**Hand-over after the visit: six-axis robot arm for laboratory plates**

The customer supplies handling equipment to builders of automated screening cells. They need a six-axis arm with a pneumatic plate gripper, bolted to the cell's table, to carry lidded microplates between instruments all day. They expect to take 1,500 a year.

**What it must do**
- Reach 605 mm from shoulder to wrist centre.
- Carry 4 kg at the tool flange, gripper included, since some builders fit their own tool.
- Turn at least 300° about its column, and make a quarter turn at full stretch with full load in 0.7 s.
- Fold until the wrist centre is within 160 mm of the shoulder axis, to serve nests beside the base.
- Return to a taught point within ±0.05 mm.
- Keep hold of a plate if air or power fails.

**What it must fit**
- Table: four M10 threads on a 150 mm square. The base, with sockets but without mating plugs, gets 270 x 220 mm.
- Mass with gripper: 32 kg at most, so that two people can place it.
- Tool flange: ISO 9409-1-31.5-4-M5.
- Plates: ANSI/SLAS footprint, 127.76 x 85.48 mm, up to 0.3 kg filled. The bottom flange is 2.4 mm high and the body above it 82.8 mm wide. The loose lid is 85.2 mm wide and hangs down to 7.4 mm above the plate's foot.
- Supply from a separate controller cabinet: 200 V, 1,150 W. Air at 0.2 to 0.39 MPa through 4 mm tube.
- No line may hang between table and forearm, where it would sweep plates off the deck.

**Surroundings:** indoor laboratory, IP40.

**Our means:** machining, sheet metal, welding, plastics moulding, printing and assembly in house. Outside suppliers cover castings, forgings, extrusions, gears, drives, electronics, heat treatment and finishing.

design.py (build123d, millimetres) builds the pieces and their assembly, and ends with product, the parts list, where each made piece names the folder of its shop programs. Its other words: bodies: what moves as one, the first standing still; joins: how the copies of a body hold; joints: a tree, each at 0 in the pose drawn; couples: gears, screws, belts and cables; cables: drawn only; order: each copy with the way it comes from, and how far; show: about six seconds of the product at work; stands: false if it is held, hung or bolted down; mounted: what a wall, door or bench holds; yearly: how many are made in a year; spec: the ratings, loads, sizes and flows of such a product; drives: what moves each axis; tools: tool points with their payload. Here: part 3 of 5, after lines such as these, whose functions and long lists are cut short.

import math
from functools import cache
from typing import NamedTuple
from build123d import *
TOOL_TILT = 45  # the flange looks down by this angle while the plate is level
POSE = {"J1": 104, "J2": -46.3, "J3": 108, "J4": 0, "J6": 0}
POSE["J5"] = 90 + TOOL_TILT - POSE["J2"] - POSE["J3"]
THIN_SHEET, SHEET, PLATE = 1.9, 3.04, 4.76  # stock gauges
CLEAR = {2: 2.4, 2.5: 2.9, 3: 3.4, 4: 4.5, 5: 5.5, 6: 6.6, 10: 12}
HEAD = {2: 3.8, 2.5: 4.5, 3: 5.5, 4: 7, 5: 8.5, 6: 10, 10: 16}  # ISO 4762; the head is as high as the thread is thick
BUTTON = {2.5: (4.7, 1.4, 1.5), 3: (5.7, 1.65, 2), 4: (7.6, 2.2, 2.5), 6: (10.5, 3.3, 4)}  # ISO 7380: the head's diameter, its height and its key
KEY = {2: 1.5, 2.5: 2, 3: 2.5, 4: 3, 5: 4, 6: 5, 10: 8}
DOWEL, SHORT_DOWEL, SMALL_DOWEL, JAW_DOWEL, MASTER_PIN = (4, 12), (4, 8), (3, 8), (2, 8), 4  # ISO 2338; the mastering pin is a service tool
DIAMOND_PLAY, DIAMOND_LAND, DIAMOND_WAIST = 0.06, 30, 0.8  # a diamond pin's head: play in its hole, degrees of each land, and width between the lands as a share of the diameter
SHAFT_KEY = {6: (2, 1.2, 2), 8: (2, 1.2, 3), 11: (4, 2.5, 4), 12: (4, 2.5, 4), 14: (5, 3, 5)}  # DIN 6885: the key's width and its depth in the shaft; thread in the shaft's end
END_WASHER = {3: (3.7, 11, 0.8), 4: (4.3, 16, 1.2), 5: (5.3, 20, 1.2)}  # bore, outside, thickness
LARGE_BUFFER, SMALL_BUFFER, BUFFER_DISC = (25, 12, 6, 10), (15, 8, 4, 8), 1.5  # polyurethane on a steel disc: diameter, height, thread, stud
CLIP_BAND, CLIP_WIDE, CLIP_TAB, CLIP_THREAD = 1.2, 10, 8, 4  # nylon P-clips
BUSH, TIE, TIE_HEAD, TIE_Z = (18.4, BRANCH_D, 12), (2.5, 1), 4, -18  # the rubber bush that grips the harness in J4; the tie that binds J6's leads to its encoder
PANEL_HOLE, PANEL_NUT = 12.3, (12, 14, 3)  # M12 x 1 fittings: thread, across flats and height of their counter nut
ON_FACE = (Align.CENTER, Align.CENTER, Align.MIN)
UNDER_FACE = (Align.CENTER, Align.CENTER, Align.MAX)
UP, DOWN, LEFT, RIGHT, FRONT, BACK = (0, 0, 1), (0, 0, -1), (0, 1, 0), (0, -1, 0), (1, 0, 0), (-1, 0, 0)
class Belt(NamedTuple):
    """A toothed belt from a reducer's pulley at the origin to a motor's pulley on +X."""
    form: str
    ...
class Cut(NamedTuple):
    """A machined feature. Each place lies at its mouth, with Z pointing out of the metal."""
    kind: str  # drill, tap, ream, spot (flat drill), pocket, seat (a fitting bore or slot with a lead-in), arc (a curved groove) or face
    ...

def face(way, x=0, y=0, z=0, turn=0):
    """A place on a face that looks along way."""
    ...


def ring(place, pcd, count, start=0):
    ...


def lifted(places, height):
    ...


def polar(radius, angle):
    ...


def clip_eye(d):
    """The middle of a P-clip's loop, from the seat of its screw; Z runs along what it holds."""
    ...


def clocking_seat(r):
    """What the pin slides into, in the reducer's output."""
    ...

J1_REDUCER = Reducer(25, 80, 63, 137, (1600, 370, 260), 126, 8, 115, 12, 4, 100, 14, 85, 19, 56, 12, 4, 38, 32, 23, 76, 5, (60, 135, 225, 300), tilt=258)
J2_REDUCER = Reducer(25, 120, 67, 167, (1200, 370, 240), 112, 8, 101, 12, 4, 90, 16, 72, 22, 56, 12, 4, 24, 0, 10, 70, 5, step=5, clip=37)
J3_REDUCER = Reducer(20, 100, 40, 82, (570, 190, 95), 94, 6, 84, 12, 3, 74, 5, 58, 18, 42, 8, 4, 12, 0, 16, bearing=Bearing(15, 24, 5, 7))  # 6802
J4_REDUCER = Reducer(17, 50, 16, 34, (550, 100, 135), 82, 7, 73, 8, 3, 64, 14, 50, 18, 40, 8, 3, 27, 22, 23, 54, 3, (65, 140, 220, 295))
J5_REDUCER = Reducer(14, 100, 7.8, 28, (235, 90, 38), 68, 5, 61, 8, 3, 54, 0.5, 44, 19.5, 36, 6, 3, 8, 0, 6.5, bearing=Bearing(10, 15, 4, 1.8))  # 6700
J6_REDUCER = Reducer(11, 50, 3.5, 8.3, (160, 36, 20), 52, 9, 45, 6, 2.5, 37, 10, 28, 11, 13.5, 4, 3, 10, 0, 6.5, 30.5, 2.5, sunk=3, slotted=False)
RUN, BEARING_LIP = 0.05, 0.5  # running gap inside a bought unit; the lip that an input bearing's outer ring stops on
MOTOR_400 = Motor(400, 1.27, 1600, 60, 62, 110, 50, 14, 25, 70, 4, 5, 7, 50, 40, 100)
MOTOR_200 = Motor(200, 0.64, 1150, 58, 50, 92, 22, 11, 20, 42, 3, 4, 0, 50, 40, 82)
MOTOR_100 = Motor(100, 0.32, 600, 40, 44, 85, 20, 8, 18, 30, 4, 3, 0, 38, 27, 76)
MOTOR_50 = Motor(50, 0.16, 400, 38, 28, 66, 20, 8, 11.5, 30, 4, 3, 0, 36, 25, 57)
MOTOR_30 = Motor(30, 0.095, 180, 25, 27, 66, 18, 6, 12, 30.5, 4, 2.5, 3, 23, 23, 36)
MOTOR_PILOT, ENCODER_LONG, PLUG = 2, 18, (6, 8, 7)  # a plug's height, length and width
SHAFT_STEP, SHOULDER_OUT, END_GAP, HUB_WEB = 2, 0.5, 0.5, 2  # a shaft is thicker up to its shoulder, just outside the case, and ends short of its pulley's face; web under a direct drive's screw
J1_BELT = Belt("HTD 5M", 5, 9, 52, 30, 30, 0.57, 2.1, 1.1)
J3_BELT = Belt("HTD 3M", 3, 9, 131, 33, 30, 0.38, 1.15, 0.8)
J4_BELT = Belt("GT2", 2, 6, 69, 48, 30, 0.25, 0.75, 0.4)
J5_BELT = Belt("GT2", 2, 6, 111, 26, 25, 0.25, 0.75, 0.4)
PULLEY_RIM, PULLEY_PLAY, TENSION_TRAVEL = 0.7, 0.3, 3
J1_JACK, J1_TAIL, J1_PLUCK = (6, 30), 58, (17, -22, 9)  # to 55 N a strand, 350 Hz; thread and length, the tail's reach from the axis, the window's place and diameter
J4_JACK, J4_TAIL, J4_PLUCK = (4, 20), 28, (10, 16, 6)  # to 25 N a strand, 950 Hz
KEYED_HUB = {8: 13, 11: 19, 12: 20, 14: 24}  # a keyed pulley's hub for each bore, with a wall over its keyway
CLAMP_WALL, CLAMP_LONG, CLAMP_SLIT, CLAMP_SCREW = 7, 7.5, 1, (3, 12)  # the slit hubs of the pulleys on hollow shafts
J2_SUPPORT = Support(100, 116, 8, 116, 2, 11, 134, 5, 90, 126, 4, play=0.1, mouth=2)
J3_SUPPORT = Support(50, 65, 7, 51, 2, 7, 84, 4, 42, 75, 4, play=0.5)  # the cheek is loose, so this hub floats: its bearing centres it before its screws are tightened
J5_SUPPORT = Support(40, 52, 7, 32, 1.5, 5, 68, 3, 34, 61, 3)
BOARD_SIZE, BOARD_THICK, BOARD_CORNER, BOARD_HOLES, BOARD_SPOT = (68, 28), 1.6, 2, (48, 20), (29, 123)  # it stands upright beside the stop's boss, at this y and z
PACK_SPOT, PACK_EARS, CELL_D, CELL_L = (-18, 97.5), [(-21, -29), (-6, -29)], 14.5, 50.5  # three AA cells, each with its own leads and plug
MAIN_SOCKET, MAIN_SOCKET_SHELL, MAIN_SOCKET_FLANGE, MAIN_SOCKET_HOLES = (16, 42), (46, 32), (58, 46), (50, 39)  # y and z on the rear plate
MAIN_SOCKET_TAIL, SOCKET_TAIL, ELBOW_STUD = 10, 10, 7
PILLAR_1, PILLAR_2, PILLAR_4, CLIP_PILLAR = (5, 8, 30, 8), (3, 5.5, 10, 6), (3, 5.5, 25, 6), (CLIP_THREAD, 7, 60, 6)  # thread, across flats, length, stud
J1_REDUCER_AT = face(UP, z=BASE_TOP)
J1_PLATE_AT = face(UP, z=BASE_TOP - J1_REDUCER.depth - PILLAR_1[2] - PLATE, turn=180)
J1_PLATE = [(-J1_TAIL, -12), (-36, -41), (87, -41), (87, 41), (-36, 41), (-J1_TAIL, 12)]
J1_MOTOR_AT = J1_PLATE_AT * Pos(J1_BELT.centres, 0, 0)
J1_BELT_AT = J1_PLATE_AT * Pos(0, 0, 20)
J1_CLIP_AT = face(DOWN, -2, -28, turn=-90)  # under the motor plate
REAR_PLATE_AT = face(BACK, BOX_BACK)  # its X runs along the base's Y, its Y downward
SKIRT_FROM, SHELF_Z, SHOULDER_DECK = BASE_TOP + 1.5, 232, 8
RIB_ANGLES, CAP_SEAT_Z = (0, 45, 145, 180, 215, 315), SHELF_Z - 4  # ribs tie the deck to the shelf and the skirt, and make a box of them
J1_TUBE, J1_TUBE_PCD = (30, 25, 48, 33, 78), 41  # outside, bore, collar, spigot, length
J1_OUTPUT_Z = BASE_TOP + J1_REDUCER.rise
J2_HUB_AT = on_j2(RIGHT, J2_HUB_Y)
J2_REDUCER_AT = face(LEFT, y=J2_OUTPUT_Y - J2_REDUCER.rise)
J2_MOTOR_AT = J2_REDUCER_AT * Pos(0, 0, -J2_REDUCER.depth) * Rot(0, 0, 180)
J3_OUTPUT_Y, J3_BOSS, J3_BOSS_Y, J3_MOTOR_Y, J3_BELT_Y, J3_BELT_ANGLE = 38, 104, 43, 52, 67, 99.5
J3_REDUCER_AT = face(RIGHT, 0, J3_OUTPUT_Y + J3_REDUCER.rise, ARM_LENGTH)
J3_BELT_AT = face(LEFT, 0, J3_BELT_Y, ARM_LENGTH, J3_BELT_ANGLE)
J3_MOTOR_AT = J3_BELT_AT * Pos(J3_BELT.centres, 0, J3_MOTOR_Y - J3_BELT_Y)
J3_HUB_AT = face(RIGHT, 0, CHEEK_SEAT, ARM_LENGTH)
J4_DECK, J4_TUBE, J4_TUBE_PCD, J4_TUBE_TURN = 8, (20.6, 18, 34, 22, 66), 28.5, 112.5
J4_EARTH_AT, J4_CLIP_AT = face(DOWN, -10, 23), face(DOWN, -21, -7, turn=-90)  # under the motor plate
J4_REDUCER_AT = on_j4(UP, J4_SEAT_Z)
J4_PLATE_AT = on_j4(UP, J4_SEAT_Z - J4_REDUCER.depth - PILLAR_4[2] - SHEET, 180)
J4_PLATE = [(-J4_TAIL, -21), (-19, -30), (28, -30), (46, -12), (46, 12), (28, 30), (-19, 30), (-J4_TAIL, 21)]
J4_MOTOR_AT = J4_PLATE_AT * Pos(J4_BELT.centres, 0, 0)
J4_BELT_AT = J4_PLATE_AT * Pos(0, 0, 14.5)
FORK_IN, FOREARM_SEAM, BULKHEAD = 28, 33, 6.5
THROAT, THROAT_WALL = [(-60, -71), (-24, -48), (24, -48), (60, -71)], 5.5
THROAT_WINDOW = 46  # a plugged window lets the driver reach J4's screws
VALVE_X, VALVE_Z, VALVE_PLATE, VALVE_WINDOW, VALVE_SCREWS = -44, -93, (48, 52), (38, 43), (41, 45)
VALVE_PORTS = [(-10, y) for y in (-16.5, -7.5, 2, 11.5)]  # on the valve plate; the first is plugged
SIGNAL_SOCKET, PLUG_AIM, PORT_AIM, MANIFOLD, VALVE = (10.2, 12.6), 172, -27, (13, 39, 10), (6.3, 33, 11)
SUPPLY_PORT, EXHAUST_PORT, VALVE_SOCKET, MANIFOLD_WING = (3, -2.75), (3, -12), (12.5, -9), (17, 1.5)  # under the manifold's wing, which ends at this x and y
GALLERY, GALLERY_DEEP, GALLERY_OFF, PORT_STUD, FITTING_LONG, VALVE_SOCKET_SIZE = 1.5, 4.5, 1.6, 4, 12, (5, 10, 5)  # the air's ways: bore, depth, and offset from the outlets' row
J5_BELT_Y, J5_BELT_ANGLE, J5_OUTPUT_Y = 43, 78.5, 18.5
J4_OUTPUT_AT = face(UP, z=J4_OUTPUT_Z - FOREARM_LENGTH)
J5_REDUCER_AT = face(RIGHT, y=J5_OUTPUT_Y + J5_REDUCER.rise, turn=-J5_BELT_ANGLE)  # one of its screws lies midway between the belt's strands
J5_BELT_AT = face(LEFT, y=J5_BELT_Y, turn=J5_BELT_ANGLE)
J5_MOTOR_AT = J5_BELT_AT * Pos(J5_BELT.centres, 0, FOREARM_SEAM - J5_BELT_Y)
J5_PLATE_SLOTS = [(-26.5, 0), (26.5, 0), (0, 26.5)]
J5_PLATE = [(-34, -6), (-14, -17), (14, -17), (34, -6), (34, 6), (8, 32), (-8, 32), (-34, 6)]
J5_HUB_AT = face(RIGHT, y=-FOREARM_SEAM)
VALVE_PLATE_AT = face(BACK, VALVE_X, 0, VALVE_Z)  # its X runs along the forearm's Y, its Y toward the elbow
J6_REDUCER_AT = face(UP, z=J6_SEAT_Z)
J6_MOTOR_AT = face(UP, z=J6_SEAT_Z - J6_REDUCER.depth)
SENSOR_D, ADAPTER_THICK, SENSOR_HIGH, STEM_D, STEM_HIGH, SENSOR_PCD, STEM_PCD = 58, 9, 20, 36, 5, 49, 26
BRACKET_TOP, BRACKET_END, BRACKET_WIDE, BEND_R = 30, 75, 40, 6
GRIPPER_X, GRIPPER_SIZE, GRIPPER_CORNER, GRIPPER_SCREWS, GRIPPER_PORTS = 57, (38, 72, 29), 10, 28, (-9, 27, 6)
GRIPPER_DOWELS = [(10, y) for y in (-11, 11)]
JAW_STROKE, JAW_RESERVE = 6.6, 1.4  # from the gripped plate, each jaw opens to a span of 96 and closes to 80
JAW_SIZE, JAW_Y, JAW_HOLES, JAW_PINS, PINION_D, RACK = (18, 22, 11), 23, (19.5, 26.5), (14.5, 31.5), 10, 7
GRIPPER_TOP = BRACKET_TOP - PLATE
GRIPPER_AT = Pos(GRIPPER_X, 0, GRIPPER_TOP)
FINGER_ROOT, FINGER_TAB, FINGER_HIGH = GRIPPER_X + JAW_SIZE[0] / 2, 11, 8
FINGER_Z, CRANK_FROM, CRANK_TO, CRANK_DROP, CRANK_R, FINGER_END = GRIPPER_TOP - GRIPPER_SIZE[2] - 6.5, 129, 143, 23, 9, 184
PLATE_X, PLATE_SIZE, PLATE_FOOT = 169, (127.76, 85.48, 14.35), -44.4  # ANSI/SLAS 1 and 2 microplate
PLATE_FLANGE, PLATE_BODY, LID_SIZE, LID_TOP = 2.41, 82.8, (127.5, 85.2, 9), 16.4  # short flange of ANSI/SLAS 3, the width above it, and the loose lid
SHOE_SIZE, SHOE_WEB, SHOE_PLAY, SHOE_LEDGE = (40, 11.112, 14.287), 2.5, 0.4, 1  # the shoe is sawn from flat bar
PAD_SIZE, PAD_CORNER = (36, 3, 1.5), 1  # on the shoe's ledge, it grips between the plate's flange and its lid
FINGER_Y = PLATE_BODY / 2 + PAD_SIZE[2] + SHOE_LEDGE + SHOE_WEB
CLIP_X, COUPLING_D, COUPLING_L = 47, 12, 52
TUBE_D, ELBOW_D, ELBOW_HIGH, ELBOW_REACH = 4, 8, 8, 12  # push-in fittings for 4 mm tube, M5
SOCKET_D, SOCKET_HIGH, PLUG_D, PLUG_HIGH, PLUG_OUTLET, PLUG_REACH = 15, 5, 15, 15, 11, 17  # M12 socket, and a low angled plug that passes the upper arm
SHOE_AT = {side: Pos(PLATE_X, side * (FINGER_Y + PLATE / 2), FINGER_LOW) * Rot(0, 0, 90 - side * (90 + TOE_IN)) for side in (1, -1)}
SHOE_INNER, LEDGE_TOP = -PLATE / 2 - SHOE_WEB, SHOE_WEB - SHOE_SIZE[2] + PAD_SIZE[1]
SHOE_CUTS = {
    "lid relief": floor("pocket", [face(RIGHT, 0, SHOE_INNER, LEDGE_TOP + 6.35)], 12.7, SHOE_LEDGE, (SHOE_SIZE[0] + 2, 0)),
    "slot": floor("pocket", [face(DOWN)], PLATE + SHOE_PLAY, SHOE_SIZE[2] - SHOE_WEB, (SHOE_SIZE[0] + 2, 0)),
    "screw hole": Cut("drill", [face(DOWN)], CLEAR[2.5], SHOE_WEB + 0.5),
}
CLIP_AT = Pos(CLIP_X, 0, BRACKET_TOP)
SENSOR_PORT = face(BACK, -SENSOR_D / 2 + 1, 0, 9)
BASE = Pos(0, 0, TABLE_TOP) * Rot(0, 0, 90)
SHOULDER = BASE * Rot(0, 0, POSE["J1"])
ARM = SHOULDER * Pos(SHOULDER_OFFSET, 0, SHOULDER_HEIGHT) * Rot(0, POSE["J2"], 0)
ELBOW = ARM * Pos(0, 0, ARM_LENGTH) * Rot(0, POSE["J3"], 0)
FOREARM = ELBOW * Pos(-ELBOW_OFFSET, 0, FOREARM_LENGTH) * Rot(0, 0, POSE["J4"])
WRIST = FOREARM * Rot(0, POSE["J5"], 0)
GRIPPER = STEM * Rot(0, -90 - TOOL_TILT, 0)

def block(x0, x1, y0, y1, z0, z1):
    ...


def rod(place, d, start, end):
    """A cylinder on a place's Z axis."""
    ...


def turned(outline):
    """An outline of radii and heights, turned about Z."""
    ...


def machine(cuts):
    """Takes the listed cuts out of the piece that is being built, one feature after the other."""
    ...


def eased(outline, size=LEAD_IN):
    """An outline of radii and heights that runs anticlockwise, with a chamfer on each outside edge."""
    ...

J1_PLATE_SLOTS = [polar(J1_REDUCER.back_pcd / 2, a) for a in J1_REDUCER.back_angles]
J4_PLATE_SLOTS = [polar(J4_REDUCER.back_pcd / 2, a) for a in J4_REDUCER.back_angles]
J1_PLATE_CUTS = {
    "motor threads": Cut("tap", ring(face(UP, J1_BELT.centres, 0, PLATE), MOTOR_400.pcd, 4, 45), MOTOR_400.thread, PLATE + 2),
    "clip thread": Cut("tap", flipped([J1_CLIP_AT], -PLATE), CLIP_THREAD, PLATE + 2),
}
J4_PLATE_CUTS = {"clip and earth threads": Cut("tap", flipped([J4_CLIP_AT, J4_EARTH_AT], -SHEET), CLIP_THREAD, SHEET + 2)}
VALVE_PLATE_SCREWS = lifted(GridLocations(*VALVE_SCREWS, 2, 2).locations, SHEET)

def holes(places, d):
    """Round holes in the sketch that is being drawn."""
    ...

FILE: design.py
def make_motor_plate(outline, thick, slots, thread, motor, at, way=0, pluck=None, cuts=None):
    """It centres a motor at x = at, and slides on its slots to tension the belt. Where it hides the belt, it has a window over one strand."""
    with BuildPart() as plate:
        with BuildSketch():
            Polygon(*outline, align=None)
            fillet(vertices(), 6)
            with Locations(slots):
                SlotCenterToCenter(TENSION_TRAVEL, CLEAR[thread], mode=Mode.SUBTRACT)
            if way:
                SlotCenterToCenter(TENSION_TRAVEL, way, mode=Mode.SUBTRACT)
                holes([Pos(*pluck[:2])], pluck[2])
            holes([Pos(at, 0)], motor.pilot + 0.3)
            if not motor.flange:
                holes(ring(Pos(at, 0), motor.pcd, motor.count, 45), CLEAR[motor.thread])
        extrude(amount=thick)
        machine(cuts or {})
    return plate.part


def make_j1_motor_plate():
    return make_motor_plate(J1_PLATE, PLATE, J1_PLATE_SLOTS, PILLAR_1[0], MOTOR_400, J1_BELT.centres, J1_TUBE[0] + 2, J1_PLUCK, J1_PLATE_CUTS)


def make_j4_motor_plate():
    return make_motor_plate(J4_PLATE, SHEET, J4_PLATE_SLOTS, PILLAR_4[0], MOTOR_100, J4_BELT.centres, J4_TUBE[0] + 1.4, J4_PLUCK, J4_PLATE_CUTS)


def make_j5_motor_plate():
    return make_motor_plate(J5_PLATE, SHEET, J5_PLATE_SLOTS, 3, MOTOR_50, 0)


def make_valve_plate():
    with BuildPart() as plate:
        with BuildSketch():
            RectangleRounded(*VALVE_PLATE, 3.2)
            holes(VALVE_PLATE_SCREWS, CLEAR[2.5])
            holes([Pos(*p) for p in VALVE_PORTS], CLEAR[5])
            holes([Pos(*SIGNAL_SOCKET)], PANEL_HOLE)
        extrude(amount=SHEET)
    return plate.part

def make_battery_board():
    with BuildPart() as board:
        with BuildSketch():
            RectangleRounded(*BOARD_SIZE, BOARD_CORNER)
            with GridLocations(*BOARD_HOLES, 2, 2):
                Circle(1.6, mode=Mode.SUBTRACT)
        extrude(amount=BOARD_THICK)
    return board.part


# ================================================================ bracket, fingers and shoes, in the gripper's frame
ON_STEM = Rot(0, 90 + TOOL_TILT, 0)
BRACKET_FOOT, BRACKET_CORNER = 19, 8  # the foot reaches this far below the stem's middle
BRACKET_CUTS = {
    "stem holes": Cut("drill", ring(ON_STEM * Pos(0, 0, PLATE), STEM_PCD, 4, 45), CLEAR[4], PLATE + 0.5),
    "gripper holes": Cut("drill", [face(UP, GRIPPER_X, y * GRIPPER_SCREWS / 2, BRACKET_TOP) for y in (-1, 1)] + [CLIP_AT], CLEAR[4], PLATE + 0.5),
    "stem dowel holes": Cut("ream", ring(ON_STEM * Pos(0, 0, PLATE), STEM_PCD, 2, 90), SMALL_DOWEL[0], PLATE + 0.5),
    "gripper dowel holes": Cut("ream", [face(UP, GRIPPER_X + x, y, BRACKET_TOP) for x, y in GRIPPER_DOWELS], SMALL_DOWEL[0], PLATE + 0.5),
}


def make_gripper_bracket():
    knee, low = (BRACKET_TOP / math.tan(math.radians(TOOL_TILT)), BRACKET_TOP), polar(-BRACKET_FOOT, TOOL_TILT)
    inner = (knee[0] + PLATE * math.tan(math.radians(TOOL_TILT / 2)), GRIPPER_TOP)
    toe = tuple(a + b for a, b in zip(low, polar(PLATE, TOOL_TILT - 90)))
    with BuildPart() as bracket:
        with BuildSketch(Plane.XZ):
            Polygon(low, toe, inner, (BRACKET_END, GRIPPER_TOP), (BRACKET_END, BRACKET_TOP), knee, align=None)
            fillet(vertices().sort_by_distance((*knee, 0))[0], BEND_R + PLATE)
            fillet(vertices().sort_by_distance((*inner, 0))[0], BEND_R)
        extrude(amount=BRACKET_WIDE / 2, both=True)
        ends = [e for e in bracket.edges().filter_by(GeomType.LINE) if abs(e.length - PLATE) < 0.01]
        fillet(ends, BRACKET_CORNER)
        machine(BRACKET_CUTS)
    return bracket.part


def finger_side(start):
    """A finger seen from the side, from start to its tip: level, cranked down, and level again."""
    with BuildSketch(mode=Mode.PRIVATE) as side:
        with BuildLine():
            FilletPolyline((start, FINGER_Z), (CRANK_FROM, FINGER_Z), (CRANK_TO, FINGER_Z - CRANK_DROP), (FINGER_END, FINGER_Z - CRANK_DROP), radius=CRANK_R)
        trace(line_width=FINGER_HIGH)
    return side.sketch.clean().face()


def finger_cuts(side):
    return {
        "jaw holes": Cut("drill", [face(FRONT, FINGER_ROOT + PLATE, side * y, FINGER_Z) for y in JAW_HOLES], CLEAR[3], PLATE + 0.5),
        "dowel holes": Cut("ream", [face(FRONT, FINGER_ROOT + PLATE, side * y, FINGER_Z) for y in JAW_PINS], JAW_DOWEL[0], PLATE + 0.5),
        "shoe thread": Cut("tap", [SHOE_AT[side]], 2.5, FINGER_HIGH + 1),
    }


def make_left_finger():
    bend = FINGER_ROOT + PLATE + BEND_R
    with BuildPart() as finger:
        with BuildSketch(Plane.XY.offset(FINGER_Z)):  # tab and bend
            with BuildLine():
                FilletPolyline((FINGER_ROOT + PLATE / 2, FINGER_TAB), (FINGER_ROOT + PLATE / 2, FINGER_Y + PLATE / 2), (bend + 1, FINGER_Y + PLATE / 2), radius=BEND_R + PLATE / 2)
            trace(line_width=PLATE)
        extrude(amount=FINGER_HIGH / 2, both=True)
        extrude(Plane.XZ.offset(-FINGER_Y) * finger_side(bend), amount=PLATE, dir=LEFT)
        machine(finger_cuts(1))
    return finger.part


def make_right_finger():
    with BuildPart() as finger:
        add(make_left_finger().mirror(Plane.XZ))
    return finger.part


def make_finger_shoe():
    """It straddles the finger's end; its origin is the seat of its screw on the finger."""
    length, wide, high = SHOE_SIZE
    with BuildPart() as shoe:
        with Locations((0, SHOE_INNER - SHOE_LEDGE, SHOE_WEB)):
            Box(length, wide, high, align=(Align.CENTER, Align.MIN, Align.MAX))
        machine(SHOE_CUTS)
    return shoe.part


def make_finger_pad():
    with BuildPart() as pad:
        with BuildSketch():
            RectangleRounded(*PAD_SIZE[:2], PAD_CORNER)
        extrude(amount=PAD_SIZE[2])
    return pad.part


# ================================================================ bought units but for the fittings
def hexagon(place, flats, start, end):
    corners = [(*polar(flats / math.sqrt(3), 60 * k), start) for k in range(6)]
    return Solid.extrude(Face(Wire.make_polygon(corners)), (0, 0, end - start)).moved(place)


def bores(places, d, depth):
    """Plain holes in the unit that is being built."""
    add([rod(place, d, -depth, 0) for place in places], mode=Mode.SUBTRACT)


def key(d, start, end, over=0):
    """A parallel key on the side of +X, or with over its keyway. Keys come fitted in their shafts and are drawn with them."""
    wide, sunk, _ = SHAFT_KEY[d]
    return block(d / 2 - sunk, d / 2 - sunk + wide + over, -wide / 2, wide / 2, start, end)


def end_thread(d, place):
    """Place, diameter and depth of the thread in a shaft's end."""
    return [place], SHAFT_KEY[d][2], 2.5 * SHAFT_KEY[d][2]


def insides(r):
    """Heights and radii in a reducer: underside of the output, top of the input cover, the flexspline's radius, the rollers' size and height."""
    under, cover = r.rise - r.step - 2 * r.out_thread + 0.5, (r.bearing.width + BEARING_LIP if r.bearing else 1.6 * r.back_thread + 2) - r.depth
    return under, cover, min(1.27 * r.size, r.out / 2 - 0.8), r.size / 10, under + 0.5 + r.size / 10


def nose(motor):
    """On a direct drive the input's hub runs on through the output, so that a driver reaches the shaft's screw."""
    return HEAD[SHAFT_KEY[motor.shaft][2]] + 2.5


def clip_threads(r):
    return [face(DOWN, 0, r.clip, -r.depth, turn=90)] if r.clip else []


def back_threads(r):
    return [face(DOWN, *polar(r.back_pcd / 2, a + 180), -r.depth) for a in r.back_angles] if r.back_thread else []


def output_threads(r):
    return ring(face(UP, z=r.rise), r.out_pcd, r.out_count)


def input_bearings(r):
    """The places of a solid input's two bearings; each stands on its shoulder of the shaft, with Z pointing away from the cam."""
    under, cover, *_ = insides(r)
    return [face(DOWN, z=cover), face(UP, z=under)]


def bearing_seat(b, place):
    """It stops the outer ring, and clears the inner."""
    return [rod(place, b.od, 0, b.width), rod(place, (b.od + b.bore) / 2 + 0.5, 0, b.width + BEARING_LIP)]


def make_reducer_housing(r, motor=None):
    """Circular spline, outer race and input cover."""
    (under, cover, cup, roller, race), top, inner = insides(r), r.rise - r.step, r.out / 2 + RUN
    with BuildPart() as housing:
        add(turned([(r.journal / 2 + RUN, -r.depth), (r.body / 2 - 0.4, -r.depth), (r.body / 2, 0.4 - r.depth), (r.body / 2, top - 1), (r.body / 2 - 1, top), (inner + 1.5, top), (inner + 1.5, top - 1.2), (inner, top - 1.2), (inner, race + roller), (inner + roller, race), (inner, race - roller), (inner, under - RUN), (cup + RUN, under - RUN), (cup + RUN, cover), (r.journal / 2 + RUN, cover)]))
        add(turned([(r.body / 2 - 1.2, 0), (r.od / 2, 0), (r.od / 2, r.flange), (r.body / 2 - 1.2, r.flange)]))
        bores(ring(face(UP, z=r.flange), r.pcd, r.count), CLEAR[r.thread], r.flange)
        if r.sunk:
            bores(ring(face(UP, z=r.flange), r.pcd, r.count), HEAD[r.thread] + 0.5, r.sunk)
        if r.back_thread:
            bores(back_threads(r), r.back_thread, 1.6 * r.back_thread + 1.5)
        if r.clip:
            bores(clip_threads(r), CLIP_THREAD, 2 * CLIP_THREAD)
        if motor:
            bores([face(DOWN, z=-r.depth)], motor.pilot, MOTOR_PILOT + 0.3)
        if r.bearing:
            add(bearing_seat(r.bearing, input_bearings(r)[0]), mode=Mode.SUBTRACT)
    return housing.part


def make_reducer_output(r, motor=None):
    """Inner race and flexspline."""
    (under, cover, cup, roller, race), outer, hub = insides(r), r.out / 2, r.journal / 2 + RUN
    way = nose(motor) / 2 + RUN if motor else 0
    middle = [(hub, r.rise), (hub, under)] if r.bore else [(way, r.rise), (way, under + 2), (hub, under + 2), (hub, under)]
    with BuildPart() as output:
        add(turned([(cup - 0.6, cover + 0.5), (cup, cover + 0.5), (cup, under), (outer, under), (outer, race - roller), (outer - roller, race), (outer, race + roller), (outer, r.rise - 0.3), (outer - 0.3, r.rise), *middle, (cup - 0.6, under)]))
        bores(output_threads(r), r.out_thread, 2 * r.out_thread)
        machine({"pin seat": clocking_seat(r)})
        if r.bearing:
            add(bearing_seat(r.bearing, input_bearings(r)[1]), mode=Mode.SUBTRACT)
    return output.part


def make_reducer_rollers(r):
    _, _, _, roller, race = insides(r)
    middle, size = r.out / 2 + RUN / 2, roller - RUN
    with BuildPart() as rollers:
        add(turned([(middle, race - size), (middle + size, race), (middle, race + size), (middle - size, race)]))
    return rollers.part


def make_reducer_seal(r):
    top, inner = r.rise - r.step, r.out / 2 + RUN
    with BuildPart() as seal:
        add(turned([(inner + 0.6, top - 1.2), (inner + 1.5, top - 1.2), (inner + 1.5, top), (inner - RUN, top), (inner - RUN, top - 0.4)]))
    return seal.part


def make_wave_generator(r, motor=None):
    """The input shaft with its oval cam: hollow, keyed for a pulley, or keyed and screwed on a motor's shaft."""
    under, cover, cup, _, _ = insides(r)
    start = -r.stub if r.back_thread else -r.depth - SHOULDER_OUT
    with BuildPart() as generator:
        add(rod(Pos(), r.journal, start, r.rise - 1 if r.bore else under + (r.bearing.width if r.bearing else 2 - RUN)))
        with BuildSketch(Plane.XY.offset(cover + RUN)):
            Ellipse(cup - 0.6 - RUN, 0.92 * cup - 0.6)
        extrude(amount=0.6 * (under - cover))
        if r.bore:
            add(rod(Pos(), r.bore, -r.stub, r.rise), mode=Mode.SUBTRACT)
        elif motor:
            end, thread = motor.shaft_length - r.depth, SHAFT_KEY[motor.shaft][2]
            add(rod(Pos(), nose(motor), end, r.rise - 1))
            add([rod(Pos(), motor.shaft, start, end), key(motor.shaft, start, end, 0.2), rod(Pos(), CLEAR[thread], end, r.rise), rod(Pos(), HEAD[thread] + 0.5, end + HUB_WEB, r.rise)], mode=Mode.SUBTRACT)
        else:
            add([rod(Pos(), r.journal + SHAFT_STEP, cover, under), rod(Pos(), r.shaft, -r.stub, start), key(r.shaft, -r.stub, start - 0.5)])
            bores(*end_thread(r.shaft, face(DOWN, z=-r.stub)))
    return generator.part


def motor_screws(m, z=0):
    return ring(face(UP, z=z), m.pcd, m.count, 45 if m.count == 4 else 60)


def make_motor_stator(m):
    """Its case is round, with a rounded rear edge, so that it offers no corner to a cable."""
    with BuildPart() as stator:
        Cylinder(m.body / 2, m.stator, align=UNDER_FACE)
        fillet(stator.edges().filter_by(GeomType.CIRCLE).sort_by(Axis.Z)[0], 0.3 * (m.body - m.brake))
        Cylinder(m.pilot / 2, MOTOR_PILOT, align=ON_FACE)
        if m.flange:
            with BuildSketch():
                RectangleRounded(*[max(m.body, round(m.pcd / math.sqrt(2) + 1.8 * m.thread))] * 2, m.thread)
            extrude(amount=-m.flange)
            bores(motor_screws(m), CLEAR[m.thread], m.flange)
        else:
            bores(motor_screws(m), m.thread, 2 * m.thread)
        add([rod(Pos(), m.shaft + SHAFT_STEP + 2 * RUN, -m.stator, MOTOR_PILOT), rod(Pos(), m.body / 2 + 0.6, 4 - m.stator, -8)], mode=Mode.SUBTRACT)
    return stator.part


def make_motor_rotor(m):
    """Shaft, magnets, brake disc and code disc."""
    shoulder = MOTOR_PILOT + SHOULDER_OUT
    with BuildPart() as rotor:
        add([rod(Pos(), m.shaft + SHAFT_STEP, 6 - m.length, shoulder), rod(Pos(), m.body / 2, 4 + RUN - m.stator, -8 - RUN)])
        add([rod(Pos(), m.brake - 8, -m.stator - 5, -m.stator - 3), rod(Pos(), m.encoder - 8, 6 - m.length, 7 - m.length)])
        add([rod(Pos(), m.shaft, shoulder, m.shaft_length), key(m.shaft, shoulder + 2, m.shaft_length)])
        bores(*end_thread(m.shaft, face(UP, z=m.shaft_length)))
    return rotor.part


def plug_at(m, k):
    """The middle of a motor's power plug (k = 0) or of its encoder and brake plug (k = 1)."""
    z = -m.plugs + (4, -4)[k]
    return Pos((m.encoder if -z > m.length - ENCODER_LONG else m.brake) / 2 + PLUG[0] / 2, 0, z)


def plugs(m):
    return [block(-PLUG[0] / 2 - 1, PLUG[0] / 2, -PLUG[1] / 2, PLUG[1] / 2, -PLUG[2] / 2, PLUG[2] / 2).moved(plug_at(m, k)) for k in (0, 1)]


def make_motor_brake(m):
    end = ENCODER_LONG - m.length
    with BuildPart() as brake:
        add(rod(Pos(), m.brake, end, -m.stator))
        if -m.plugs > end:
            add(plugs(m))
        add([rod(Pos(), m.shaft + SHAFT_STEP + 1, end, -m.stator), rod(Pos(), m.brake - 7, -m.stator - 5.15, -m.stator - 2.85)], mode=Mode.SUBTRACT)
    return brake.part


def make_motor_encoder(m):
    start = ENCODER_LONG - m.length
    with BuildPart() as encoder:
        add(rod(Pos(), m.encoder, -m.length, start))
        chamfer(encoder.edges().sort_by(Axis.Z)[0], 1)
        if -m.plugs < start:
            add(plugs(m))
        add(rod(Pos(), m.encoder - 5, 2 - m.length, start), mode=Mode.SUBTRACT)
    return encoder.part


class Pulley(NamedTuple):
    """The belt's middle lies on z = 0, and Z points away from the motor or reducer. The shaft's seat reaches from start to end."""
    belt: Belt
    driver: bool
    shaft: float
    start: float
    end: float
    bore: float = 0  # of a hollow shaft

    @property
    def teeth(self):
        return self.belt.driver if self.driver else self.belt.driven

    @property
    def half(self):
        return self.belt.width / 2 + PULLEY_PLAY + PULLEY_RIM

    @property
    def washer_at(self):
        return Pos(0, 0, self.end + END_GAP)

    @property
    def clamp_at(self):
        """The seat of a slit hub's screw."""
        return face(LEFT, (self.shaft + CLAMP_WALL) / 2, 3, -self.half - CLAMP_SLIT - CLAMP_LONG / 2)


def make_pulley(p):
    """A motor's pulley has two flanges and guides the belt. A reducer's is open at its outer end, so that the belt slides on."""
    belt, half = p.belt, p.half
    tip, start, step = belt.radius(p.teeth) - belt.land, 180 / p.teeth * (belt.teeth % 2) if p.driver else 180, 360 / p.teeth
    root = tip - belt.tooth - 0.1
    with BuildPart() as pulley:
        with BuildSketch():
            Polygon(*[polar(r, start + step * (k + u)) for k in range(p.teeth) for r, u in ((tip, -0.37), (root, -0.21), (root, 0.21), (tip, 0.37))], align=None)
        extrude(amount=half, both=True)
        add([rod(Pos(), 2 * tip + 3, side * (half - PULLEY_RIM), side * half) for side in ((1, -1) if p.driver else (-1,))])
        if p.bore:  # a slit hub, which one screw clamps on the hollow shaft
            neck, back = -half - CLAMP_SLIT, -half - CLAMP_SLIT - CLAMP_LONG
            add([rod(Pos(), p.shaft + 2 * CLAMP_WALL, back, neck), rod(Pos(), p.shaft + 3, neck, -half) - block(0, 40, -40, 40, neck, -half)])
            add([rod(Pos(), p.shaft, back, p.end), rod(Pos(), p.bore, back, half), block(0, 40, -CLAMP_SLIT / 2, CLAMP_SLIT / 2, back, neck)], mode=Mode.SUBTRACT)
            add([rod(p.clamp_at, HEAD[CLAMP_SCREW[0]] + 0.5, 0, 20), rod(p.clamp_at, CLEAR[CLAMP_SCREW[0]], -3, 0), rod(p.clamp_at, CLAMP_SCREW[0], -20, 0)], mode=Mode.SUBTRACT)
        else:  # a keyed hub, which a screw and washer draw against the shaft's shoulder
            add(rod(Pos(), KEYED_HUB[p.shaft], p.start, 0))
            add([rod(Pos(), p.shaft, p.start, half), key(p.shaft, p.start, half, 0.2), rod(p.washer_at, END_WASHER[SHAFT_KEY[p.shaft][2]][1] + 0.5, 0, 5)], mode=Mode.SUBTRACT)
    return pulley.part


def on_belt(belt, s, height):
    """The point that lies s along the pitch line, from behind the reducer's pulley, and height outside it."""
    big, small, length = belt.radius(belt.driven), belt.radius(belt.driver), belt.teeth * belt.pitch
    side, s = (1, s % length) if s % length <= length / 2 else (-1, length - s % length)
    wrap = math.pi / 2 + math.asin((big - small) / belt.centres)
    run = belt.centres * math.sin(wrap)
    along = min(max(s - big * wrap, 0), run)
    if s <= big * wrap + run:
        angle = min(s / big, wrap)
        return -(big + height) * math.cos(angle) + along * math.sin(wrap), side * ((big + height) * math.sin(angle) + along * math.cos(wrap))
    angle = (length / 2 - s) / small
    return belt.centres + (small + height) * math.cos(angle), side * (small + height) * math.sin(angle)


def make_belt(belt):
    tooth = ((-0.33, -belt.land), (-0.15, -belt.land - belt.tooth), (0.15, -belt.land - belt.tooth), (0.33, -belt.land))
    big, small = belt.radius(belt.driven) + belt.back, belt.radius(belt.driver) + belt.back
    lean = math.degrees(math.acos((big - small) / belt.centres))
    (x0, y0), (x1, y1) = polar(big, lean), polar(small, lean)
    x1 += belt.centres
    with BuildPart() as loop:
        with BuildSketch():
            with BuildLine():
                Line((x0, y0), (x1, y1))
                ThreePointArc((x1, y1), (belt.centres + small, 0), (x1, -y1))
                Line((x1, -y1), (x0, -y0))
                ThreePointArc((x0, -y0), (-big, 0), (x0, y0))
            make_face()
            Polygon(*[on_belt(belt, (k + u) * belt.pitch, h) for k in range(belt.teeth) for u, h in tooth][::-1], align=None, mode=Mode.SUBTRACT)
        extrude(amount=belt.width / 2, both=True)
    return loop.part


def make_bearing_ring(s, outer):
    """A ring of a ball bearing, which stands on z = 0."""
    pitch, ball = (s.od + s.bore) / 4, (s.od - s.bore) / 4
    start, end = (pitch + 0.3 * ball, s.od / 2) if outer else (s.bore / 2, pitch - 0.3 * ball)
    with BuildPart() as race:
        with BuildSketch(Plane.XZ):
            with Locations((start, 0)):
                Rectangle(end - start, s.width, align=Align.MIN)
            chamfer(vertices(), 0.3)
            with Locations((pitch, s.width / 2)):
                Circle(0.52 * ball, mode=Mode.SUBTRACT)
        revolve(axis=Axis.Z)
    return race.part


def make_bearing_balls(s):
    pitch, ball = (s.od + s.bore) / 4, (s.od - s.bore) / 4
    with BuildPart() as balls:
        with BuildSketch(Plane.XZ):  # cage
            with Locations((pitch, s.width / 2 + 0.2 * ball)):
                Rectangle(0.35 * ball, 0.8 * ball)
        revolve(axis=Axis.Z)
        with Locations((0, 0, s.width / 2)), PolarLocations(pitch, max(s.bore // 2, 12)):
            Sphere(ball / 2)
    return balls.part


def make_pillar(pillar):
    """A male and female hexagon standoff; its stud points down from z = 0."""
    thread, flats, length, stud = pillar
    with BuildPart() as standoff:
        add([hexagon(Pos(), flats, 0, length), rod(Pos(), thread, -stud, 0)])
        bores([Pos(0, 0, length)], thread, min(2.5 * thread, length - 1))
    return standoff.part


@cache
def make_screw(standard, d, length):
    """ISO 4762 or ISO 7380, whose head bears on z = 0; or a set screw ISO 4026, whose top lies there."""
    with BuildPart() as screw:
        if standard == "ISO4026":
            tip = min(0.12 * d, 0.6)
            add(turned([(0, -length), (d / 2 - tip, -length), (d / 2, tip - length), (d / 2, 0), (0, 0)]))
            add(hexagon(Pos(), d / 2, -0.6 * d, 0), mode=Mode.SUBTRACT)
            return screw.part
        if standard == "ISO4762":
            r, high, key = HEAD[d] / 2, d, KEY[d]
            head = [(r, 0), (r, 0.9 * d), (r - 0.08 * d, d)]
        else:
            r, high, key = BUTTON[d][0] / 2, BUTTON[d][1], BUTTON[d][2]
            head = [(r, 0), (r, 0.15 * high), (0.91 * r, 0.4 * high), (0.7 * r, 0.76 * high), (0.46 * r, high)]
        add(turned([(0, -length), (0.39 * d, -length), (d / 2, 0.12 * d - length), (d / 2, 0), *head, (0, high)]))
        add(hexagon(Pos(), key, 0.45 * high, high), mode=Mode.SUBTRACT)
    return screw.part


def make_dowel(d, length):
    with BuildPart() as dowel:
        Cylinder(d / 2, length, align=ON_FACE)
        chamfer(dowel.edges().filter_by(GeomType.CIRCLE), d / 10)
    return dowel.part


def make_diamond_pin(d, length):
    """Its head bears on two lands only, toward +Y and -Y, and so gives along X, toward the pilot or the round dowel that locates the piece."""
    r = (d - DIAMOND_PLAY) / 2
    x, y = polar(r, 90 - DIAMOND_LAND / 2)
    with BuildPart() as diamond:
        add(make_dowel(d, length))
        with BuildSketch(Plane.XY.offset(length / 2)):
            Circle(d)
            with BuildLine():
                for side in (1, -1):
                    ThreePointArc((x, side * y), (0, side * r), (-x, side * y))
                    Polyline((side * x, y), (side * DIAMOND_WAIST * d / 2, 0), (side * x, -y))
            make_face(mode=Mode.SUBTRACT)
        extrude(amount=length / 2, mode=Mode.SUBTRACT)
    return diamond.part


def make_washer(bore, outside, thick):
    with BuildPart() as washer:
        Cylinder(outside / 2, thick, align=ON_FACE)
        Hole(bore / 2)
    return washer.part


def make_buffer(buffer):
    d, high, _, _ = buffer
    with BuildPart() as pad:
        add(rod(Pos(), d, BUFFER_DISC, high))
        fillet(pad.edges().sort_by(Axis.Z)[-1], 1)
    return pad.part


def make_buffer_stud(buffer):
    d, _, thread, stud = buffer
    with BuildPart() as foot:
        add([rod(Pos(), d, 0, BUFFER_DISC), rod(Pos(), thread, -stud, 0)])
    return foot.part


def make_nut(d, flats, high):
    with BuildPart() as nut:
        add(hexagon(Pos(), flats, 0, high))
        Hole(d / 2)
    return nut.part


def make_main_socket():
    """A flanged receptacle, mounted from inside; the panel lies on z = 0. A wall parts the motors' insert from the signals', and each crimped contact sits in a chamber of its own."""
    (long, wide), floor_z = MAIN_SOCKET_SHELL, 5
    with BuildPart() as socket:
        with BuildSketch():
            RectangleRounded(*MAIN_SOCKET_FLANGE, 4)
        extrude(amount=-5)
        with BuildSketch(Plane.XY.offset(-MAIN_SOCKET_TAIL)):
            RectangleRounded(long, wide, 4)
        extrude(amount=MAIN_SOCKET_TAIL + 18)
        for x, across_insert, pitch, columns, rows, d in ((-12, 18, 4.5, 4, 6, 1.6), (10.5, 21, 3.3, 6, 8, 1)):
            with BuildSketch(Plane.XY.offset(floor_z)), Locations((x, 0)):
                RectangleRounded(across_insert, wide - 4, 2)
            extrude(amount=18, mode=Mode.SUBTRACT)
            add([rod(Pos(x, 0) * p, d, floor_z, floor_z + 8) for p in GridLocations(pitch, pitch, columns, rows).locations])
        bores(GridLocations(*MAIN_SOCKET_HOLES, 2, 2).locations, 3, 5)
    return socket.part


def make_signal_socket():
    """M12 A, 12 poles, with an M12 x 1 thread for the panel."""
    with BuildPart() as socket:
        add([rod(Pos(), SOCKET_D, 0, SOCKET_HIGH), rod(Pos(), 12, -SOCKET_TAIL, 0)])
        bores([Pos(0, 0, SOCKET_HIGH)], 12, SOCKET_HIGH - 0.5)
    return socket.part


def make_signal_plug():
    """An angled M12 plug; its nut's face lies on z = 0 and the cable leaves along +X."""
    with BuildPart() as plug:
        add(turned([(0, -4), (6, -4), (6, 0), (PLUG_D / 2, 0), (PLUG_D / 2, 5.5), (6, 5.5), (6, 6.5), (PLUG_D / 2, 6.5), (PLUG_D / 2, PLUG_HIGH - 2), (PLUG_D / 2 - 3, PLUG_HIGH), (0, PLUG_HIGH)]))
        add(turned([(0, 0), (3.8, 0), (3.8, PLUG_REACH - 7), (2.8, PLUG_REACH), (0, PLUG_REACH)]).moved(face(FRONT, z=PLUG_OUTLET)))
    return plug.part


def make_air_inlet():
    """A bulkhead push-in union, M12 x 1."""
    with BuildPart() as inlet:
        add([hexagon(Pos(), 14, 0, 4), rod(Pos(), 10, 4, 8), rod(Pos(), 12, -SOCKET_TAIL, 0)])
        Hole(TUBE_D / 2)
    return inlet.part


def make_elbow_body():
    """A push-in elbow with an M5 stud; the tube goes in from +X."""
    with BuildPart() as elbow:
        add([rod(Pos(), 5, -ELBOW_STUD, 0), hexagon(Pos(), 7, 0, 3), rod(Pos(), ELBOW_D - 1, 3, ELBOW_HIGH)])
        add(turned([(0, -4), (2.5, -4), (ELBOW_D / 2, -2.5), (ELBOW_D / 2, ELBOW_REACH - 3), (0, ELBOW_REACH - 3)]).moved(face(FRONT, z=ELBOW_HIGH)))
        add([rod(Pos(), 2.5, -ELBOW_STUD, ELBOW_HIGH), rod(face(FRONT, z=ELBOW_HIGH), TUBE_D, -1.5, ELBOW_REACH)], mode=Mode.SUBTRACT)
    return elbow.part


def make_elbow_collar():
    r, end = ELBOW_D / 2, ELBOW_REACH
    with BuildPart() as collar:
        add(turned([(TUBE_D / 2, end - 3), (r - 1, end - 3), (r - 1, end - 2), (r, end - 2), (r, end), (TUBE_D / 2, end)]).moved(face(FRONT, z=ELBOW_HIGH)))
    return collar.part


def make_port_plug():
    with BuildPart() as plug:
        add([rod(Pos(), 5, -ELBOW_STUD, 0), rod(Pos(), 8, 0, 2.5)])
        add(hexagon(Pos(), 3, 0, 2.5), mode=Mode.SUBTRACT)
    return plug.part


UNDER_PORTS = [face(DOWN, *port, -MANIFOLD[2]) for port in (SUPPLY_PORT, EXHAUST_PORT)]


def make_manifold():
    """It hangs under the valve plate, in whose frame it is drawn. Two galleries lead from supply and exhaust to both valves, and a way from each valve to each of its two outlets."""
    (wide, long, high), row = MANIFOLD, VALVE_PORTS[0][0]
    with BuildPart() as manifold:
        with BuildSketch():
            with Locations((row, 0)):
                RectangleRounded(wide, long, 2)
            with Locations((row - wide / 2, -long / 2)):
                RectangleRounded(MANIFOLD_WING[0] - row + wide / 2, MANIFOLD_WING[1] + long / 2, 2, align=Align.MIN)
        extrude(amount=-high)
        with Locations((*VALVE_SOCKET, -high)):
            Box(*VALVE_SOCKET_SIZE, align=UNDER_FACE)
        bores([Pos(*p) for p in VALVE_PORTS], 5, ELBOW_STUD - 1)
        bores(UNDER_PORTS, 5, high - GALLERY_DEEP + 1)
        for x, y in (SUPPLY_PORT, EXHAUST_PORT):
            bores([face(FRONT, x, y, -GALLERY_DEEP)], GALLERY, x - row + GALLERY_OFF + 1)
            bores([face(DOWN, row + side * GALLERY_OFF, y, -high) for side in (-1, 1)], GALLERY, high - GALLERY_DEEP)
        bores([face(DOWN, row + side * GALLERY_OFF, y, -high) for side, (_, y) in zip((-1, -1, 1, 1), VALVE_PORTS)], GALLERY, high - GALLERY_DEEP)
    return manifold.part


def make_supply_fitting():
    """A straight push-in fitting with an M5 stud; the tube goes in from above."""
    with BuildPart() as fitting:
        add([rod(Pos(), 5, -PORT_STUD, 0), hexagon(Pos(), ELBOW_D, 0, 4), rod(Pos(), ELBOW_D - 0.5, 4, FITTING_LONG)])
        add([rod(Pos(), 2.5, -PORT_STUD, 2), rod(Pos(), TUBE_D, 2, FITTING_LONG)], mode=Mode.SUBTRACT)
    return fitting.part


def make_silencer():
    """A porous bronze cap on an M5 stud."""
    with BuildPart() as silencer:
        add([rod(Pos(), 5, -PORT_STUD, 0), hexagon(Pos(), 7, 0, 3), turned([(0, 3), (3.2, 3), (2.4, 9), (0, 9)])])
        add(rod(Pos(), 2.5, -PORT_STUD, 7.5), mode=Mode.SUBTRACT)
    return silencer.part


def make_valve():
    """It stands open from its supply, in its middle, to one outlet. The spool, and the ways that it shuts or vents, are undrawn."""
    x, y = (MANIFOLD[0] - VALVE[0]) / 2 - GALLERY_OFF, VALVE_PORTS[1][1] - SUPPLY_PORT[1]
    with BuildPart() as valve:
        Box(*VALVE, align=UNDER_FACE)
        bores([Pos(x, 0), Pos(x, y)], GALLERY, GALLERY_DEEP)
        bores([face(LEFT, x, 1, -GALLERY_DEEP)], GALLERY + 0.5, 2 - y)
        add([block(-4, 4, y * 8 - 0.3, y * 8 + 0.3, -VALVE[2], 1 - VALVE[2]) for y in (-1, 1)], mode=Mode.SUBTRACT)
    return valve.part


CELLS = [face(FRONT, -CELL_L / 2, k * (CELL_D + 0.5), CELL_D / 2 + 1) for k in (-1, 0, 1)]


def make_battery_holder():
    with BuildPart() as holder:
        Box(CELL_L + 4, 3 * CELL_D + 4, 11, align=ON_FACE)
        with BuildSketch(), Locations((Vector(PACK_EARS[0]) + Vector(PACK_EARS[1])) / 2 + Vector(0, 1)):  # flange
            RectangleRounded(PACK_EARS[1][0] - PACK_EARS[0][0] + 10, 12, 1)
        extrude(amount=2)
        add([rod(cell, CELL_D, 0, CELL_L) for cell in CELLS], mode=Mode.SUBTRACT)
        bores([Pos(*p, 2) for p in PACK_EARS], CLEAR[3], 2)
    return holder.part


def make_cell():
    """Its sleeve covers both poles; the welded leads leave at the top."""
    with BuildPart() as cell:
        Cylinder(CELL_D / 2, CELL_L, align=ON_FACE)
        fillet(cell.edges().filter_by(GeomType.CIRCLE), 0.8)
    return cell.part


SENSOR_SCREWS = ring(face(UP, z=SENSOR_HIGH - 6), SENSOR_PCD, 4, 45)
STEM_THREADS = ring(face(UP, z=SENSOR_HIGH + STEM_HIGH), STEM_PCD, 4, 45)
SENSOR_DOWELS, STEM_DOWELS = ring(face(DOWN), SENSOR_PCD, 2), ring(face(UP, z=SENSOR_HIGH + STEM_HIGH), STEM_PCD, 2, 90)


def make_sensor_body():
    with BuildPart() as body:
        Cylinder(SENSOR_D / 2, SENSOR_HIGH - 4, align=ON_FACE)
        bores(SENSOR_SCREWS, CLEAR[3], SENSOR_HIGH)
        bores(lifted(SENSOR_SCREWS, 6), 6, 6)
        bores([SENSOR_PORT * Pos(0, 0, 3)], 10, 3)
        bores([SENSOR_PORT], 5, ELBOW_STUD + 1)
        bores(SENSOR_DOWELS, SMALL_DOWEL[0], SMALL_DOWEL[1] / 2 + 0.5)
    return body.part


def make_sensor_stem():
    """The plate that gives way in a collision, with the ring that keeps it."""
    with BuildPart() as stem:
        add(turned(eased([(0, SENSOR_HIGH - 4), (SENSOR_D / 2, SENSOR_HIGH - 4), (SENSOR_D / 2, SENSOR_HIGH), (STEM_D / 2, SENSOR_HIGH), (STEM_D / 2, SENSOR_HIGH + STEM_HIGH), (0, SENSOR_HIGH + STEM_HIGH)], 0.8)))
        bores(lifted(SENSOR_SCREWS, 6), 6, 6)
        bores(STEM_THREADS, 4, 8)
        bores(STEM_DOWELS, SMALL_DOWEL[0], SMALL_DOWEL[1] / 2)
    return stem.part


GRIPPER_THREADS = [Pos(0, y * GRIPPER_SCREWS / 2) for y in (-1, 1)] + [Pos(CLIP_X - GRIPPER_X, 0)]
GRIPPER_INLETS = [face(LEFT, 4 + GRIPPER_PORTS[0], GRIPPER_SIZE[1] / 2, -GRIPPER_PORTS[2]), Pos(GRIPPER_PORTS[0], -GRIPPER_PORTS[1])]
SLIDE_Z, SLIDE_WIDE, SLIDE_Y, NECK = (4 - GRIPPER_SIZE[2], 12 - GRIPPER_SIZE[2]), PINION_D + 2 * RACK, (12, 28), 10
JAW_THREADS, JAW_DOWELS = ([face(FRONT, JAW_SIZE[0] / 2, y, FINGER_Z - GRIPPER_TOP) for y in row] for row in (JAW_HOLES, JAW_PINS))


def make_gripper_case():
    """Its mounting face lies on z = 0."""
    end = SLIDE_Y[1] + JAW_STROKE
    with BuildPart() as case:
        with BuildSketch():
            RectangleRounded(*GRIPPER_SIZE[:2], GRIPPER_CORNER)
        extrude(amount=-GRIPPER_SIZE[2])
        chamfer(case.edges().filter_by(Plane.XY), 0.8)
        add([block(-SLIDE_WIDE / 2 - RUN, SLIDE_WIDE / 2 + RUN, -end, end, SLIDE_Z[0] - RUN, SLIDE_Z[1] + RUN), block(-NECK / 2 - RUN, NECK / 2 + RUN, -end, end, -GRIPPER_SIZE[2], SLIDE_Z[0])], mode=Mode.SUBTRACT)
        add(rod(Pos(), 4 + 2 * RUN, SLIDE_Z[1], SLIDE_Z[1] + 5), mode=Mode.SUBTRACT)
        bores(GRIPPER_THREADS, 4, 10)
        bores([Pos(*p) for p in GRIPPER_DOWELS], SMALL_DOWEL[0], SMALL_DOWEL[1] / 2)
        bores(GRIPPER_INLETS, 5, ELBOW_STUD + 1)
    return case.part


def make_gripper_jaw():
    """The left jaw with its slide and rack; the rack's end meets the other slide when the jaws are shut."""
    (long, wide, high), under = JAW_SIZE, -GRIPPER_SIZE[2] - 0.2
    with BuildPart() as jaw:
        add(block(-long / 2, long / 2, JAW_Y - wide / 2, JAW_Y + wide / 2, under - high, under))
        add([block(-NECK / 2, NECK / 2, *SLIDE_Y, under, SLIDE_Z[0]), block(-SLIDE_WIDE / 2, SLIDE_WIDE / 2, *SLIDE_Y, *SLIDE_Z), block(PINION_D / 2 + RUN, SLIDE_WIDE / 2, 2 * JAW_RESERVE - SLIDE_Y[0], SLIDE_Y[0], *SLIDE_Z)])
        bores(JAW_THREADS, 3, long)
        bores(JAW_DOWELS + [Pos(0, 2 * JAW_Y) * Rot(0, 0, 180) * place for place in JAW_DOWELS], JAW_DOWEL[0], JAW_DOWEL[1] / 2)
    return jaw.part


def make_gripper_pinion():
    with BuildPart() as pinion:
        add([rod(Pos(), PINION_D, *SLIDE_Z), rod(Pos(), 4, SLIDE_Z[1], SLIDE_Z[1] + 5 - RUN)])
    return pinion.part


COUPLING_AT = CLIP_AT * clip_eye(COUPLING_D)


def make_coupling():
    """A moulded M12 plug and socket, screwed together."""
    r, end = COUPLING_D / 2, COUPLING_L / 2
    with BuildPart() as coupling:
        add(turned([(0, -end), (r - 2, -end), (r, 8 - end), (r, 6), (r - 1, 6), (r - 1, 16), (r, 16), (r - 2, end), (0, end)]))
    return coupling.part


def make_coupling_nut():
    r = COUPLING_D / 2
    with BuildPart() as nut:
        add(turned(eased([(r - 1, 6), (r + 0.8, 6), (r + 0.8, 16), (r - 1, 16)], 0.6)))
    return nut.part


def make_clip(d):
    """A nylon P-clip, closed round d; the seat of its screw is the origin."""
    eye = clip_eye(d).position
    with BuildPart() as clip:
        with BuildSketch(Plane.XZ):
            with Locations((eye.X, 0)):
                Rectangle(CLIP_WIDE / 2 - eye.X, 2 * CLIP_BAND, align=Align.MIN)
            with Locations((eye.X, eye.Z)):
                Circle(d / 2 + CLIP_BAND)
                Circle(d / 2, mode=Mode.SUBTRACT)
        extrude(amount=CLIP_WIDE / 2, both=True)
        bores([Pos(0, 0, 2 * CLIP_BAND)], CLIP_THREAD + 0.4, 2 * CLIP_BAND)
    return clip.part


def make_cable_bush():
    with BuildPart() as bush:
        Cylinder(BUSH[0] / 2, BUSH[2], align=UNDER_FACE)
        Hole(BUSH[1] / 2)
        add(block(0, BUSH[0], -0.1, 0.1, -BUSH[2], 0), mode=Mode.SUBTRACT)  # slit
    return bush.part


def tied_leads():
    """Where J6's two leads lie along its encoder, in the wrist's frame."""
    d = LINES["J6 power"][0]
    return [(x, -math.sqrt((MOTOR_30.encoder + d) ** 2 / 4 - x**2)) for x in (-d / 2, d / 2)]

def make_cable_tie():
    """It is drawn tight round the encoder and the two leads."""
    (wide, thick), r, lead = TIE, MOTOR_30.encoder / 2, LINES["J6 power"][0] / 2
    x, y = tied_leads()[1]
    lean = math.degrees(math.atan2(y, x) + math.acos((r - lead) / math.hypot(x, y)))
    with BuildPart() as tie:
        with BuildSketch():
            for grow, mode in ((thick, Mode.ADD), (0, Mode.SUBTRACT)):
                a, b = Vector(polar(r + grow, lean)), Vector(x, y) + Vector(polar(lead + grow, lean))
                with BuildLine():
                    ThreePointArc(a, (0, r + grow), (-a.X, a.Y))
                    for side in (1, -1):
                        Line((side * a.X, a.Y), (side * b.X, b.Y))
                        RadiusArc((side * b.X, b.Y), (side * x, y - lead - grow), side * (lead + grow))
                    Line((-x, y - lead - grow), (x, y - lead - grow))
                make_face(mode=mode)
        extrude(amount=wide / 2, both=True)
        with Locations((-r - thick / 2, 0)):
            Box(TIE_HEAD, TIE_HEAD, TIE_HEAD, align=(Align.MAX, Align.CENTER, Align.CENTER))
    return tie.part


def make_throat_plug():
    """A flat head on z = 0, and four legs whose barbs catch behind the wall."""
    r, catch, barb, leg = THROAT_WINDOW / 2 - 0.05, -THROAT_WALL - 0.1, 0.55, 1
    with BuildPart() as plug:
        add(turned([(r - leg, 0), (r - leg, catch - 2.5), (r - 0.3, catch - 2.5), (r + barb, catch), (r, catch), (r, 0)]))
        add(block(-30, 30, -4, 4, -10, 0).moved(Rot(0, 0, 45)) + block(-30, 30, -4, 4, -10, 0).moved(Rot(0, 0, -45)), mode=Mode.INTERSECT)
        add(turned([(0, 0), (r + 1.5, 0), (r + 1.5, 0.7), (r + 0.7, 1.5), (0, 1.5)]))
    return plug.part


def make_microplate():
    """A plate with its flange and its lid; its foot lies on z = 0."""
    (length, wide, high), rim = PLATE_SIZE, PLATE_SIZE[1] - PLATE_BODY
    with BuildPart() as plate:
        with BuildSketch():
            RectangleRounded(length, wide, 3.18)
        extrude(amount=PLATE_FLANGE)
        for size, start, end in (((length - rim, PLATE_BODY), 0, high), (LID_SIZE[:2], LID_TOP - LID_SIZE[2], LID_TOP)):
            with BuildSketch(Plane.XY.offset(start)):
                Rectangle(*size)
                chamfer(vertices().group_by(Axis.X)[0].sort_by(Axis.Y)[0], 8)
                fillet(vertices(), 2)
            extrude(amount=end - start)
        with BuildSketch():
            RectangleRounded(length - 2 * rim, PLATE_BODY - rim, 14)
        extrude(amount=high, mode=Mode.SUBTRACT)
    return plate.part


# ================================================================ where the drives and fittings lie in the product
TURNED_OVER = Rot(180, 0, 0)
REDUCERS = {"J1": J1_REDUCER, "J2": J2_REDUCER, "J3": J3_REDUCER, "J4": J4_REDUCER, "J5": J5_REDUCER, "J6": J6_REDUCER}
MOTORS = {"J1": MOTOR_400, "J2": MOTOR_400, "J3": MOTOR_200, "J4": MOTOR_100, "J5": MOTOR_50, "J6": MOTOR_30}
BELTS = {"J1": J1_BELT, "J3": J3_BELT, "J4": J4_BELT, "J5": J5_BELT}
SUPPORTS = {"J2": J2_SUPPORT, "J3": J3_SUPPORT, "J5": J5_SUPPORT}
CARRIER = {"J1": "base", "J2": "arm", "J3": "arm", "J4": "elbow", "J5": "forearm", "J6": "wrist"}  # the link that holds a joint's motor and reducer
DRIVEN = {"J1": "shoulder", "J2": "shoulder", "J3": "elbow", "J4": "forearm", "J5": "wrist", "J6": "flange"}  # the link on the reducer's output
REDUCER = {"J1": BASE * J1_REDUCER_AT, "J2": ARM * J2_REDUCER_AT, "J3": ARM * J3_REDUCER_AT, "J4": ELBOW * J4_REDUCER_AT, "J5": FOREARM * J5_REDUCER_AT, "J6": WRIST * J6_REDUCER_AT}
OUTPUT = {j: REDUCER[j] * Rot(0, 0, way * POSE[j] + (J5_BELT_ANGLE if j == "J5" else 0)) for j, way in zip(REDUCER, (1, -1, -1, 1, -1, 1))}
INPUT = {j: REDUCER[j] * Rot(0, 0, turn) for j, turn in zip(REDUCER, (180, 180, -J3_BELT_ANGLE, 180, 0, 0))}
ROTOR = {"J1": BASE * J1_MOTOR_AT, "J2": ARM * J2_MOTOR_AT, "J3": ARM * J3_MOTOR_AT, "J4": ELBOW * J4_MOTOR_AT, "J5": FOREARM * J5_MOTOR_AT, "J6": WRIST * J6_MOTOR_AT}
MOTOR = {j: ROTOR[j] * Rot(0, 0, turn) for j, turn in zip(ROTOR, (0, 90, 0, 90, 90, 0))}  # turned so that the plugs face the harness
ENCODER = {j: MOTOR[j] * Rot(0, 0, {"J2": 40, "J5": 30}.get(j, 0)) for j in MOTOR}
BELT = {"J1": BASE * J1_BELT_AT, "J3": ARM * J3_BELT_AT, "J4": ELBOW * J4_BELT_AT, "J5": FOREARM * J5_BELT_AT}
PULLEY, PULLEYS = {}, {}  # their places and their sizes
for j, belt in BELTS.items():
    r, m = REDUCERS[j], MOTORS[j]
    from_reducer, from_motor = (abs((frame.inverse() * BELT[j]).position.Z) for frame in (REDUCER[j], ROTOR[j]))
    PULLEY[j, "reducer"], PULLEY[j, "motor"] = BELT[j] * (TURNED_OVER if r.bore else Pos()), BELT[j] * Pos(belt.centres, 0, 0)
    PULLEYS[j, "reducer"] = Pulley(belt, False, r.shaft, round(r.depth + SHOULDER_OUT - from_reducer, 2), round(r.stub - from_reducer, 2), r.bore)
    PULLEYS[j, "motor"] = Pulley(belt, True, m.shaft, round(MOTOR_PILOT + SHOULDER_OUT - from_motor, 2), round(m.shaft_length - from_motor, 2))
END_WASHERS = {d: [k for k, p in PULLEYS.items() if not p.bore and SHAFT_KEY[p.shaft][2] == d] for d in END_WASHER}
HUB = {"J2": SHOULDER * J2_HUB_AT, "J3": ARM * J3_HUB_AT, "J5": FOREARM * J5_HUB_AT}
BEARING = {j: HUB[j] * Pos(0, 0, -s.pilot - s.step - s.width) for j, s in SUPPORTS.items()}
INPUT_BEARINGS = {j: [REDUCER[j] * place for place in input_bearings(r)] for j, r in REDUCERS.items() if r.bearing}
REAR_PLATE, VALVE_BLOCK, TOOL = BASE * REAR_PLATE_AT, FOREARM * VALVE_PLATE_AT, GRIPPER * GRIPPER_AT
CAP, J1_GUIDE, J4_GUIDE = SHOULDER * Pos(0, 0, CAP_SEAT_Z), SHOULDER * Pos(0, 0, J1_OUTPUT_Z + SHOULDER_DECK), FOREARM * J4_OUTPUT_AT * Pos(0, 0, BULKHEAD)
CLIP_POSTS = {"base": BASE * J1_PLATE_AT * J1_CLIP_AT, "elbow": ELBOW * J4_PLATE_AT * J4_CLIP_AT}
